**Background**

Welders use a positioner to turn pipes, flanges and other round work under the torch. Clamping and centring each piece on the bare table takes longer than many of the welds. We need a self-centring three-jaw chuck that bolts to the positioner's table and is set by hand between welds. Expected volume is 1,500 a year.

**Goals**

- Grip round work from 20 to 200 mm outside diameter, and bores from 90 to 180 mm.
- Let 70 mm pipe pass right through.
- Centre a test bar within 0.5 mm total run-out.
- Reach 1.8 kN of total grip with no more than 150 N from either hand, without a loose tool, and hold it with hands off.
- Carry 25 kg of work with the table level or tilted upright.
- Take the welder's own soft pads with M6 screws.

**Constraints**

- The table has a spigot 86 mm in diameter and 4 mm high, three M8 tapped holes on a 100 mm circle, and a 75 mm passage.
- Body no more than 220 mm across. Everything that turns stays within a 440 mm circle.
- Height over the table 85 mm at most; mass 7.5 kg at most.
- Anything moved while setting the chuck stays 4 mm or more off the table, even with 200 N leant on it, so that spatter does not jam it.
- The jaws must still slide when 200 °C hotter than the rest.
- Spatter and grinding dust fall on the front. Daily oiling is done from there, with the chuck in place.
- We are a small maker of workshop equipment with general machining and sheet-metal work of our own. Foundries, forges, moulders, platers, heat treaters, grinders and parts stockists are within reach.

## Design

**What the hands must do**

The grip sets the loads. I design for 2 kN in all, or 667 N a jaw, a little above the 1.8 kN asked. The work pushes near the top of a jaw and the drive holds it at the bottom, so each jaw also wants to tip.

A spiral scroll moves three jaws together and, with a shallow lead, locks by friction. The usual way to turn it is a key and bevel pinions, but the key is a loose tool, which the brief rules out. Three separately screwed jaws would not centre. So I turn the scroll directly, with levers fixed to its back.

One lever or two? I allow 40 N m at the scroll (worked out below). One lever at 150 N needs the hand 267 mm from the axis, a 534 mm circle against the 440 allowed. Two opposite levers, held 180 mm out, need 40 / (2 × 0.18) = 111 N each. Their tips reach 195 mm, so they sweep 390 mm.

**A body that stands on its hub**

The levers go round several times, so nothing outside the hub can join the body to the table. The hub therefore carries everything: an 80 mm bore for the pipe, an 86 mm register 5 mm deep for the spigot, three 9 mm holes on the 100 mm circle, and the scroll's journal outside them. A standard 120 mm retaining ring holds the scroll on. Its groove is 116 mm across and leaves 3.5 mm of iron outside the holes. A 110 mm ring, with its groove at 106 mm, would cut into them.

Heights from the table: levers from 6 to 14 mm, scroll up to 29, recess roof at 29.5, face at 37, lands at 44, jaw tails at 52, jaw tops at 73. I would like 25 mm under the levers for fingers, but that makes the chuck 92 mm high, over the limit of 85. I keep 6 mm and accept that no finger goes under a lever where it lies over the table.

**Spiral and teeth**

The pitch is 12.7 mm. An 8 mm pitch would lower the torque by only about 2 N m, since most of it is friction, and would take 6.3 turns instead of 3.9 for a 50 mm jaw stroke. The rib makes two turns between the hub and the rim. A third turn would push the body to 225 mm, over the 220 allowed.

The rib is 6 mm wide and 3.7 high, and runs in 6.4 mm gaps between the teeth. With 0.5 mm of room at tips and roots, 3.2 mm is in mesh. Each jaw's teeth lie a third of a pitch further out than the last, so the noses stay level. I build the spiral from 60° arcs. The jaws stand 120° apart, so all three are always at the same place on their arcs and move alike.

Teeth shaped to the spiral would fit it at one radius and one way round only. I make both flanks convex at 45 mm radius, sharper than the innermost turn at about 62 mm, so a tooth touches along one line everywhere, and the jaw can be reversed. That matters for the range. Forward, the jaws grip 6 to 133 mm in five turns. To reach 200 mm that way, the noses would stand at the rim and be out of their guides. Reversed, they grip 102 to 228 mm. The back of each gripping block is curved at 39 mm radius, so in a bore it bears in its middle and not on two corners. Backs cover bores of 78 to 205 mm.

**Tipping and friction**

At full grip a jaw tips with 667 N × 46 mm = 31 N m. Reversed and fully open, only 31 mm of it is left in the slot. A rib on each slot wall, 7.9 mm high, stands in a groove in the jaw's side and takes about 740 N at each end. The thinnest part is the jaw's lip under the groove, 3.5 mm over the tooth gaps. With 740 N spread over 15 mm at a 2.1 mm lever, it sees 50 MPa on average and about 100 at the end.

Guide friction adds about 300 N, so the rib must push each jaw with about 1 kN. At the rib's largest radius, with a friction coefficient of 0.1, the torque is 3,000 × 0.089 × tan 7° = 33 N m. The 40 N m allowance covers it. Tooth pressure is about 650 MPa (1 kN over 3.2 mm, radius 45 against 68), which calls for hard surfaces on both sides.

**Heat**

A jaw 200 °C hotter than the body grows 19.9 × 12e-6 × 200 = 0.05 mm in width. The slot leaves 0.1 mm.

**How each piece is made**

The body is sand-cast iron. A solid disc of its size weighs 10 kg for a finished 3.1 kg. The lands are raised because the guide ribs reach 41 mm, above the face; they get 15° of draft and 4 mm fillets. The slots run out at both ends so that a T-slot cutter can pass. Journal, shoulder, ring groove and register are turned in one chucking, which keeps scroll and table concentric. The sectors between the lands are painted.

The scroll is turned from pre-hardened 42CrMo4 tube, its spiral milled, then nitrided. Nitriding needs no quench, which could warp the spiral. The bore is ground after that. The jaws are milled from 16MnCr5 bar, case-hardened with the threads protected, and ground on guides and gripping faces. The levers are laser-cut from 8 mm S235 plate.

Bought parts are the retaining ring, four M6 × 14 countersunk screws and a press-in ball oiler. The oiler sits in the face above the spiral, and its ball keeps grit out of the oil hole.

**Putting it together**

Press in the oiler. Slide the scroll onto the hub up to the shoulder and spring the ring into its groove, which leaves 0.15 mm end play. Screw on the levers with thread locker. Then catch jaws 1, 2 and 3 in turn with the outer end of the rib and wind them in. Dots on the first tooth and on the slot floor match each jaw to its slot.

**Check against the brief**

- Outside grip 20 to 200 mm: met, 6 to 133 forward and 102 to 228 reversed.
- Bores 90 to 180 mm: met, 78 to 205.
- 70 mm pipe: met, 80 mm bore.
- Run-out 0.5 mm: to be tested on a bar.
- 1.8 kN at 150 N a hand: 111 N on paper for 2 kN; to be tested, as it rests on the friction.
- No loose tool: met.
- Holds with hands off: met, lead under 2° against a friction angle near 6°.
- 25 kg: met with the table level for work that rests on the jaws: 82 N at the far end of a fully open jaw, 66 mm from the middle of its guided length, tips it with 5 N m, against 31 from the grip. A pipe that passes through hangs by friction alone and needs a coefficient of 82 / 667 = 0.12 at the jaws; that is to be tested. I design for 30 kg, or 98 N. Upright, how far heavy work may stand out is to be tested.
- Soft pads: met, two M6 holes in each tail.
- Table fit: met, with register and holes to suit; the three M8 screws are added at mounting.
- Body 220 mm: met, 200. Turning circle 440 mm: met, 390.
- Height 85 mm: met, 73.
- Mass 7.5 kg: met, about 6.3 by adding up the pieces.
- 4 mm off the table under 200 N: met, about 5.4, and still over 4 if the plate comes 1 mm too thick. The lever bends about 0.4 mm from its screws and end play adds about 0.15.
- Hot jaws: met, 0.05 mm growth in 0.1 mm.
- Oiling from the front: met.
- Spatter and dust on the front: partly met. The face covers most of the spiral, but with the jaws closed 7 mm of it lies open in each slot, beyond the jaw's end. On 20 mm work the 81 mm jaws already end at 10 + 81 = 91 mm, the scroll's own radius, and in a 90 mm bore 1 mm short of it. So they can stay as they are, but the empty chuck must be left open to 20 mm. Reversed jaws leave up to 4 mm open on work under 110 mm, so that must be gripped forward.
- 1,500 a year: casting, bar work and plate suit it, but the machine hours for 1,500 spirals and 4,500 jaws are still to be worked out.

The weak spots are my own trades. There is no outer stop: about 5 mm of diameter past the range, the rib lets go of the jaws. That is also how they come out for cleaning. With the table upright a hot jaw can then fall on a hand or foot, so one slot needs a removable stop that ends its jaw's travel, either way round, and with it the scroll's. The stop, its jaw's teeth and guides, and the rib have to be worked out for the full push of both levers: 2 × 150 × 0.18 = 54 N m, all on one jaw, is 54 / (0.089 × tan 7°) or about 5 kN, against 1 kN in use. Reversed jaws must go into slots 1, 2 and 3 as 3, 2 and 1, or the work sits off centre. The levers turn with the table and stand 95 mm outside the body, where they can strike a hand or catch a hose. That stays open: the buyer has to tell me how fast the table turns, and a guard or folding levers must be settled to suit. The back of the scroll has no seal, only grease and the skirt of the rim.

Keeping the jaws from falling out is so far missed: the model that follows still has jaw teeth, guides and a rib worked out only for the 1 kN in use, and no jaw stop. I would not release it until it has one.

design.py (build123d, millimetres) builds the pieces and their assembly, and ends with product, the parts list, where each made piece names the folder of its shop programs. Its other words: bodies: what moves as one, the first standing still; joins: how the copies of a body hold; joints: a tree, each at 0 in the pose drawn; stops: copies that meet at the end of a range; couples: gears, screws, belts and cables; order: each copy with the way it comes from, and how far; show: about six seconds of the product at work; stands: false if it is held, hung or bolted down; mounted: what a wall, door or bench holds; comes_out: pulls right out; part_of: the larger machine; carries: the load of its use; yearly: how many are made in a year; spec: the ratings, loads, sizes and flows of such a product.

FILE: design.py
"""Three-jaw lever scroll chuck for a welding positioner, 200 mm."""
from math import cos, radians, sin, tan

from build123d import *


# Body. Heights count from the mounting face of the hub
body_d, bore_d, body_h = 200, 80, 44
face_z, rim_z = 37, 19
body_chamfer, edge_break = 1, 0.5
land_w, land_draft, land_fillet = 50, 15, 4
jaw_angles = (0, 120, 240)
slot_w, slot_z = 20, 23.5
guide_gap, guide_z, guide_h = 12.5, 33, 8
play = 0.1  # of the hub in the scroll, and of the jaws in their guides
bolt_circle, bolt_angle = 100, 60  # mounting: 3 x ISO 4762 M8
counterbore_d, counterbore_depth = 15, 11
bolt_hole = 9
hub_d, shoulder_d = 120, 125  # the scroll's journal and its thrust shoulder
register_d, register_depth = 86, 5  # H8, true to the scroll's seat: centres the chuck on a spigot of the table
recess_d = 184
recess_fillet = 1.5
mark_d, mark_step, slot_mark_r = 2, 3, 50  # one, two or three dots on each slot's floor and on its jaw's first tooth

# Retaining ring and its groove, DIN 471 120 x 4
ring_t, ring_back, ring_tip, ring_lug, ring_gap, ring_eye = 4, 11, 6, 14, 8, 3.5
ring_groove_d, ring_groove_w, ring_z = 116, 4.15, 6

# Scroll: one spiral rib, the involute of a hexagon, which grows anticlockwise
scroll_d, scroll_t, mouth_d = 182, 15, 126
mouth_chamfer = 1  # on the rib's crest: clears the recess's fillet
bearing_l, end_play = 9.5, 0.15  # between the retaining ring and the hub's shoulder
pitch, rib_w, rib_h = 12.7, 6, 3.7
rib_start, rib_arcs, arc_angle = -15, 12, 60
rib_end, plate_t = rib_start + rib_arcs * arc_angle, scroll_t - rib_h
collar_d, collar_h = 144, 4  # on its back, inside the levers' feet: it runs on the retaining ring
scroll_z = ring_z + ring_t + collar_h
shoulder_z = ring_z + ring_t + bearing_l + end_play

# Jaws. Lengths count from the nose, heights from the tips of the teeth.
tip_room = 0.5  # under the teeth and over the rib: end play, guide play and bow from hardening
jaw_z, recess_z = scroll_z + plate_t + tip_room, scroll_z + scroll_t + tip_room
jaw_top_z, tail_z = 73, 52
jaw_l, block_l = 81, 36
jaw_h, tail_h = jaw_top_z - jaw_z, tail_z - jaw_z
jaw_w, neck_w = slot_w - play, guide_gap - 0.5
nose_r, nose_bevel = 3, 60
grip_chamfer = 1.2
first_tooth, tooth_w, tooth_h, flank_r = 5.7, 6.3, rib_h, 45
top_holes = (48.5, 69)  # for top jaws: ISO metric M6
tap_d, tap_drill, tap_mouth, drill_point = 6, 5, 6.8, 118
point_h = tap_drill / 2 / tan(radians(drill_point / 2))
top_thread, top_drilled = 10, 12
# The jaws grip 6 to 133 across outside and 78 to 205 inside; reversed, 102 to 228 outside and 174 to 300 inside.
stroke = 5 * pitch  # the rib holds all three jaws for 5 more on the diameter

# Levers
lever_w, lever_t, lever_angle = 25, 8, -27
lever_reach = 195
lever_z = scroll_z - lever_t  # 6 clear of the table
foot_x, foot_w, foot_fillet, screw_span = 83, 18, 4, 34
screw_l, screw_head, screw_hole, screw_socket = 14, 13.44, 6.6, 4  # ISO 10642 M6 x 14
screw_thread, screw_drilled = 8.5, 10  # flat-bottomed
lever_screws = [(foot_x, side * screw_span / 2) for side in (1, -1)]
scroll_holes = [(side * x, side * y) for side in (1, -1) for x, y in lever_screws]

# Press-in ball oiler
oiler_at, oiler_head_d, oiler_head_h, oiler_mouth = (-77.5, 0), 10, 2, 4
oiler_d, oiler_l, oiler_tight = 8, 6, 0.04
ball_d, ball_room_d, ball_depth, ball_travel = 5, 5.4, 2, 1.5

ON_FLOOR = (Align.CENTER, Align.CENTER, Align.MIN)


def polar(r, angle):
    return Vector(r * cos(radians(angle)), r * sin(radians(angle)))


def spiral(angle, offset=0):
    """The point of the scroll's rib that faces `angle`, `offset` outside its centre line."""
    arc_from = angle - (angle - rib_start) % arc_angle
    step = pitch * arc_angle / 360
    return polar(step, arc_from + arc_angle / 2 + 90) + polar(spiral_radius(angle) + offset, angle)


def spiral_radius(angle):
    """Radius of the rib's arc at `angle`. With the jaws closed the rib lies midway between their teeth."""
    arc_middle = angle - (angle - rib_start) % arc_angle + arc_angle / 2
    return nose_r + first_tooth + pitch * (4.5 + (arc_middle + lever_angle) / 360)


def teeth(number):
    """Centres of the teeth of jaw 1, 2 or 3: each jaw's lie a third of a pitch further out."""
    first = first_tooth + pitch * jaw_angles[number - 1] / 360
    return [first + k * pitch for k in range(int((jaw_l - first) / pitch) + 1)]


def jaw_outline(stock=0):
    """Corners of a jaw seen from above, with `stock` on its nose and sides."""
    slope = tan(radians(nose_bevel))
    half = jaw_w / 2 + stock
    side = [(-stock, (nose_r - stock) * slope), (half / slope - nose_r, half), (jaw_l, half)]
    return side + [(x, -y) for x, y in reversed(side)]


def land_section(height):
    """A raised land seen along its slot, without the plate under it."""
    run = tan(radians(land_draft))
    foot, top = land_w / 2 + (body_h - face_z) * run, land_w / 2 + (body_h - height) * run
    side = [(body_d, rim_z - 5), (body_d, face_z), (foot, face_z), (top, height)]
    with BuildSketch() as section:
        Polygon(*side, *[(-y, z) for y, z in reversed(side)], align=None)
        fillet([v for v in section.vertices() if abs(abs(v.X) - foot) < 0.01], land_fillet)
        Rectangle(2 * body_d, 2 * face_z, mode=Mode.SUBTRACT)
    return section.sketch


def marks(number):
    """Places of the dots that number a jaw and its slot, from their middle."""
    return [(k - (number - 1) / 2) * mark_step for k in range(number)]


def tapped_hole(thread, drilled, point=0):
    """The room of a blind M6 hole, from z = 0 downward."""
    with BuildPart() as hole:
        with BuildSketch(Plane.XZ):
            Polygon((0, 0), (0, -drilled - point), (tap_drill / 2, -drilled), (tap_drill / 2, -thread), (tap_d / 2, -thread),
                    (tap_d / 2, (tap_d - tap_mouth) / 2), (tap_mouth / 2, 0), align=None)
        revolve(axis=Axis.Z)
    return hole.part


def make_body():
    bore, hub, recess, rim = bore_d / 2, (hub_d - play) / 2, recess_d / 2, body_d / 2
    register, shoulder, land = register_d / 2, shoulder_d / 2, land_section(body_h)
    with BuildPart() as body:
        with BuildSketch(Plane.XZ) as section:
            Polygon((bore, register_depth), (register, register_depth), (register, 0), (hub, 0), (hub, shoulder_z), (shoulder, shoulder_z),
                    (shoulder, recess_z), (recess, recess_z), (recess, rim_z), (rim, rim_z), (rim, body_h), (bore, body_h), align=None)
            corners = section.vertices().group_by(Axis.Y)
            chamfer(corners[0] + corners[-1], body_chamfer)
            chamfer(section.vertices().filter_by_position(Axis.Y, rim_z, rim_z), edge_break)
            fillet(section.vertices().filter_by_position(Axis.Y, recess_z, recess_z), recess_fillet)
            with Locations((ring_groove_d / 2, ring_z)):
                Rectangle(ring_t, ring_groove_w, align=Align.MIN, mode=Mode.SUBTRACT)
        revolve(axis=Axis.Z)
        # The face lies lower between the three lands
        with BuildPart(mode=Mode.INTERSECT):
            Cylinder(body_d, face_z, align=ON_FLOOR)
            for angle in jaw_angles:
                extrude(Plane.YZ.rotated((0, 0, angle)) * land, body_d, dir=polar(1, angle))
        # Jaw slots, with a guide rib on each wall
        for number, angle in enumerate(jaw_angles, 1):
            with BuildSketch(Plane.YZ.rotated((0, 0, angle))):
                with Locations((0, slot_z)):
                    Rectangle(slot_w, body_h, align=(Align.CENTER, Align.MIN))
                with Locations((0, guide_z + guide_h / 2)), GridLocations(slot_w, 0, 2, 1):
                    Rectangle(slot_w - guide_gap, guide_h - play, mode=Mode.SUBTRACT)
            extrude(amount=body_d, mode=Mode.SUBTRACT)
            with Locations(Rot(0, 0, angle)), Locations(*[(slot_mark_r + x, 0, slot_z - mark_d / 2) for x in marks(number)]):
                Cone(0, mark_d / 2, mark_d / 2, align=ON_FLOOR, mode=Mode.SUBTRACT)
        with Locations((0, 0, face_z)), PolarLocations(bolt_circle / 2, 3, bolt_angle):
            CounterBoreHole(bolt_hole / 2, counterbore_d / 2, counterbore_depth)
        with Locations((*oiler_at, face_z)):
            Hole(oiler_d / 2)
    return body.part


def make_scroll():
    bore, mouth, collar, rim, seat_z = hub_d / 2, mouth_d / 2, collar_d / 2, scroll_d / 2, bearing_l - collar_h
    hole = tapped_hole(screw_thread, screw_drilled)
    with BuildPart() as scroll:
        with BuildSketch(Plane.XZ) as section:
            Polygon((bore, -collar_h), (collar, -collar_h), (collar, 0), (rim, 0), (rim, plate_t), (mouth, plate_t),
                    (mouth, seat_z), (bore, seat_z), align=None)
            low, back, seat, _ = [level.sort_by(Axis.X) for level in section.vertices().group_by(Axis.Y)]
            chamfer([*low, back[-1], seat[0]], edge_break)
        revolve(axis=Axis.Z)
        with BuildSketch(Plane.XY.offset(plate_t)):
            with BuildLine():
                for offset in (-rib_w / 2, rib_w / 2):
                    for angle in range(rib_start, rib_end, arc_angle):
                        ThreePointArc(*[spiral(angle + part * arc_angle, offset) for part in (0, 0.5, 1)])
                # Round ends lead the rib in between the teeth
                for angle, way in ((rib_start, -90), (rib_end, 90)):
                    ThreePointArc(spiral(angle, -rib_w / 2), spiral(angle) + polar(rib_w / 2, angle + way), spiral(angle, rib_w / 2))
            make_face()
            # The first arc runs out in the mouth, the last in the rim
            Circle(mouth, mode=Mode.SUBTRACT)
            Circle(rim, mode=Mode.INTERSECT)
        extrude(amount=rib_h)
        with Locations((0, 0, scroll_t - mouth_chamfer)):
            Cone(mouth, mouth + mouth_chamfer, mouth_chamfer, align=ON_FLOOR, mode=Mode.SUBTRACT)
        with Locations(*scroll_holes):
            add(hole, rotation=(180, 0, 0), mode=Mode.SUBTRACT)
    return scroll.part


def make_jaw(number):
    back_r = nose_r + block_l
    hole = tapped_hole(top_thread, top_drilled, point_h)
    with BuildSketch() as tooth:  # both flanks are convex, so the jaw runs either way round
        with Locations((tooth_w / 2 - flank_r, 0)):
            Circle(flank_r)
        with Locations((flank_r - tooth_w / 2, 0)):
            Circle(flank_r, mode=Mode.INTERSECT)
    with BuildPart() as jaw:
        with BuildSketch():
            Polygon(*reversed(jaw_outline()), align=None)
        extrude(amount=jaw_h)
        # The step down to the tail; the block's curved back grips in a bore
        with BuildSketch(Plane.XY.offset(tail_h)):
            Rectangle(jaw_l, slot_w, align=(Align.MIN, Align.CENTER))
            with Locations((-nose_r, 0)):
                Circle(back_r, mode=Mode.SUBTRACT)
        extrude(amount=jaw_h, mode=Mode.SUBTRACT)
        top = jaw.edges().group_by(Axis.Z)[-1].sort_by(Axis.X)
        chamfer([top[0], top[-1]], grip_chamfer)
        chamfer(jaw.edges().group_by(Axis.Z)[-1].filter_by(Axis.X), edge_break)
        chamfer(jaw.faces().filter_by(Axis.Z).sort_by(Axis.Z)[1].edges().filter_by(GeomType.LINE), edge_break)
        # Guide grooves
        with BuildSketch(Plane.YZ):
            with Locations((0, guide_z + guide_h / 2 - jaw_z)), GridLocations(slot_w, 0, 2, 1):
                Rectangle(slot_w - neck_w, guide_h)
        extrude(amount=jaw_l, mode=Mode.SUBTRACT)
        # Gaps between the teeth
        with BuildSketch():
            Rectangle(jaw_l, slot_w, align=(Align.MIN, Align.CENTER))
            with Locations(*[(x, 0) for x in teeth(number)]):
                add(tooth.sketch, mode=Mode.SUBTRACT)
        extrude(amount=tooth_h, mode=Mode.SUBTRACT)
        with Locations(*[(teeth(number)[0], y) for y in marks(number)]):
            Cone(mark_d / 2, 0, mark_d / 2, align=ON_FLOOR, mode=Mode.SUBTRACT)
        with Locations(*[(x, 0, tail_h) for x in top_holes]):
            add(hole, mode=Mode.SUBTRACT)
    return jaw.part


def make_lever():
    with BuildPart() as lever:
        with BuildSketch() as outline:  # a bar with a round end
            with Locations((foot_x, 0)):
                SlotCenterToCenter(screw_span, foot_w, rotation=90)
                Rectangle(lever_reach - lever_w / 2 - foot_x, lever_w, align=(Align.MIN, Align.CENTER))
            with Locations((lever_reach - lever_w / 2, 0)):
                Circle(lever_w / 2)
            fillet([v for v in outline.vertices() if abs(abs(v.Y) - lever_w / 2) < 0.01 and v.X < foot_x + foot_w], foot_fillet)
        extrude(amount=lever_t)
        with Locations(Plane.XY.rotated((180, 0, 0))), Locations(*lever_screws):
            CounterSinkHole(screw_hole / 2, screw_head / 2, counter_sink_angle=90)
    return lever.part


def make_lever_screw():
    with BuildPart() as screw:
        with BuildSketch(Plane.XZ):
            Polygon((0, 0), (0, -screw_l), (tap_d / 2 - 0.6, -screw_l), (tap_d / 2, 0.6 - screw_l),
                    (tap_d / 2, (tap_d - screw_head) / 2), (screw_head / 2, 0), align=None)
        revolve(axis=Axis.Z)
        with BuildSketch():
            RegularPolygon(screw_socket / 2, 6, major_radius=False)
        extrude(amount=-2.5, mode=Mode.SUBTRACT)
    return screw.part


def make_retaining_ring():
    seat = ring_groove_d / 2
    with BuildPart() as ring:
        with BuildSketch():
            with Locations(((ring_tip - ring_back) / 2, 0)):
                Circle(seat + (ring_tip + ring_back) / 2)
            with BuildSketch():  # lugs for the pliers
                Circle(seat + ring_lug)
                Rectangle(hub_d, ring_gap + 6 * ring_eye, align=(Align.MIN, Align.CENTER), mode=Mode.INTERSECT)
            Circle(seat, mode=Mode.SUBTRACT)
            Rectangle(hub_d, ring_gap, align=(Align.MIN, Align.CENTER), mode=Mode.SUBTRACT)
            with Locations((seat + ring_lug / 2, 0)), GridLocations(0, ring_gap + 3 * ring_eye, 1, 2):
                Circle(ring_eye / 2, mode=Mode.SUBTRACT)
        extrude(amount=ring_t)
    return ring.part


def make_oiler():
    with BuildPart() as oiler:
        Cylinder(oiler_head_d / 2, oiler_head_h, align=ON_FLOOR)
        fillet(oiler.edges().sort_by(Axis.Z)[-1], 0.4)
        with BuildSketch():
            Circle((oiler_d + oiler_tight) / 2)
        extrude(amount=-oiler_l)
        Hole(oiler_mouth / 2)
        # The ball's seat and room; its spring is left out
        with Locations((0, 0, oiler_head_h - ball_depth)):
            Sphere(ball_d / 2, mode=Mode.SUBTRACT)
            Cylinder(ball_room_d / 2, oiler_l - 1, align=(Align.CENTER, Align.CENTER, Align.MAX), mode=Mode.SUBTRACT)
    return oiler.part


def make_oiler_ball():
    with BuildPart() as ball:
        Sphere(ball_d / 2)
    return ball.part


if __name__ == "__main__":
    lever, screw = make_lever(), make_lever_screw()
    turned = Rot(0, 0, lever_angle)
    closed = [Rot(0, 0, angle) * Pos(nose_r, 0, jaw_z) for angle in jaw_angles]
    assembly = Compound(children=[
        Location() * make_body(),  # Body-1
        turned * Pos(0, 0, scroll_z) * make_scroll(),  # Scroll-1
        closed[0] * make_jaw(1),  # Jaw 1-1
        closed[1] * make_jaw(2),  # Jaw 2-1
        closed[2] * make_jaw(3),  # Jaw 3-1
        *[turned * Rot(0, 0, angle) * Pos(0, 0, lever_z) * lever for angle in (0, 180)],  # Lever
        *[turned * Pos(x, y, lever_z) * Rot(180, 0, 0) * screw for x, y in scroll_holes],  # Lever screw
        Rot(0, 0, 90) * Pos(0, 0, ring_z) * make_retaining_ring(),  # Retaining ring-1
        Pos(*oiler_at, face_z) * make_oiler(),  # Oiler-1
        Pos(*oiler_at, face_z + oiler_head_h - ball_depth) * make_oiler_ball(),  # Oiler ball-1
    ])

jaws = {n: polar(1, angle) for n, angle in enumerate(jaw_angles, 1)}
levers = ["Lever-1", "Lever-2"]
screws = [f"Lever screw-{n}" for n in (1, 2, 3, 4)]
full_turn = stroke / pitch * 360
product = {
    "name": "Three-jaw lever scroll chuck for a welding positioner, 200 mm",
    "yearly": 1500,
    "part_of": "welding positioner",
    "stands": False,
    "mounted": ["Body-1"],
    "pieces": {
        # Only the cast sectors are painted; lands, rim and all other machined faces are bare iron
        "Body": {"folder": "body", "material": "cast iron", "finish": "#2a8562 paint"},
        "Scroll": {"folder": "scroll", "material": "alloy steel 42CrMo4", "finish": "blackened steel"},
        **{f"Jaw {n}": {"folder": f"jaw_{n}", "material": "case-hardening steel 16MnCr5", "finish": "blackened steel"} for n in jaws},
        "Lever": {"folder": "lever", "material": "mild steel S235", "finish": "blackened steel"},
        "Lever screw": {"bought": "ISO10642 M6x14", "finish": "blackened steel"},
        "Retaining ring": {"bought": "retaining ring DIN 471 120x4", "material": "spring steel", "finish": "blackened steel"},
        "Oiler": {"bought": "press-in ball oiler 8 mm", "material": "brass C360", "finish": "brass"},
        "Oiler ball": {"bought": "press-in ball oiler 8 mm", "material": "bearing steel 100Cr6", "finish": "chrome"},
    },
    "bodies": {"frame": ["Body-1"], "scroll": ["Scroll-1", *levers, *screws], "oiler ball": ["Oiler ball-1"],
               **{f"jaw {n}": [f"Jaw {n}-1"] for n in jaws}},
    # The ring is spread with pliers and springs into its groove; the lever screws are set with thread locker
    "joins": [["Oiler-1", "Body-1", "press"], ["Retaining ring-1", "Body-1", "snap"]],
    "joints": [
        # There is no outer stop: past its range the scroll turns on and only pushes, until the jaws come out as 3, 2, 1
        {"name": "scroll", "type": "hinge", "on": "frame", "moves": "scroll", "at": [0, 0, scroll_z], "axis": [0, 0, -1], "range": [0, full_turn]},
        *[{"name": f"jaw {n}", "type": "slide", "on": "frame", "moves": f"jaw {n}", "at": way * bore_d + (0, 0, guide_z + guide_h / 2),
           "axis": way, "range": [0, stroke], "comes_out": True} for n, way in jaws.items()],
        {"name": "oiler ball", "type": "slide", "on": "frame", "moves": "oiler ball", "at": [*oiler_at, face_z], "axis": [0, 0, -1], "range": [0, ball_travel]},
    ],
    # The spiral's lead angle is under 2 degrees, so the grip locks itself
    "couples": [{"follows": f"jaw {n}", "drive": "scroll", "ratio": pitch / 360, "between": [f"Jaw {n}-1", "Scroll-1"]} for n in jaws],
    "stops": [{"joint": "scroll", "at": 0, "between": ["Jaw 1-1", "Jaw 2-1"]}],
    "order": [
        {"put": ["Body-1"]},
        {"put": ["Oiler-1", "Oiler ball-1"], "from": [0, 0, 1], "travel": 20},
        {"put": ["Scroll-1"], "from": [0, 0, -1], "travel": 30},
        {"put": ["Retaining ring-1"], "from": [0, 0, -1], "travel": 15},
        {"put": levers, "from": [0, 0, -1], "travel": 20},
        {"put": screws, "from": [0, 0, -1], "travel": 20},
        # The rib's outer end catches jaws 1, 2 and 3 in turn, and winds them in; reversed, they go in as 3, 2, 1
        *[{"put": [f"Jaw {n}-1"], "from": way, "travel": body_d / 2} for n, way in jaws.items()],
    ],
    "show": [{"move": {"scroll": 1080}, "seconds": 3.5}, {"move": {"scroll": 0}, "seconds": 3.5}],
    # 30 kg of work, with the table level and with it tilted upright
    "carries": [{"on": [f"Jaw {n}-1" for n in jaws], "newtons": 300, "way": way} for way in ([0, 0, -1], [0, -1, 0])],
    "spec": {
        "size": [None, body_d, jaw_top_z],
        "grams": 6300,
        "mates": [["Body-1", f"PCD {bolt_circle}"], ["Body-1", f"register {register_d} H8"], *[[f"Jaw {n}-1", "M6"] for n in jaws]],
        "work": [{"drive": "scroll", "by": "arm", "out": f"jaw {n}", "travel": stroke, "newtons": 2000 / 3} for n in jaws],
        "loads": [{"joint": "scroll", "newton_metres": 40}],
    },
}
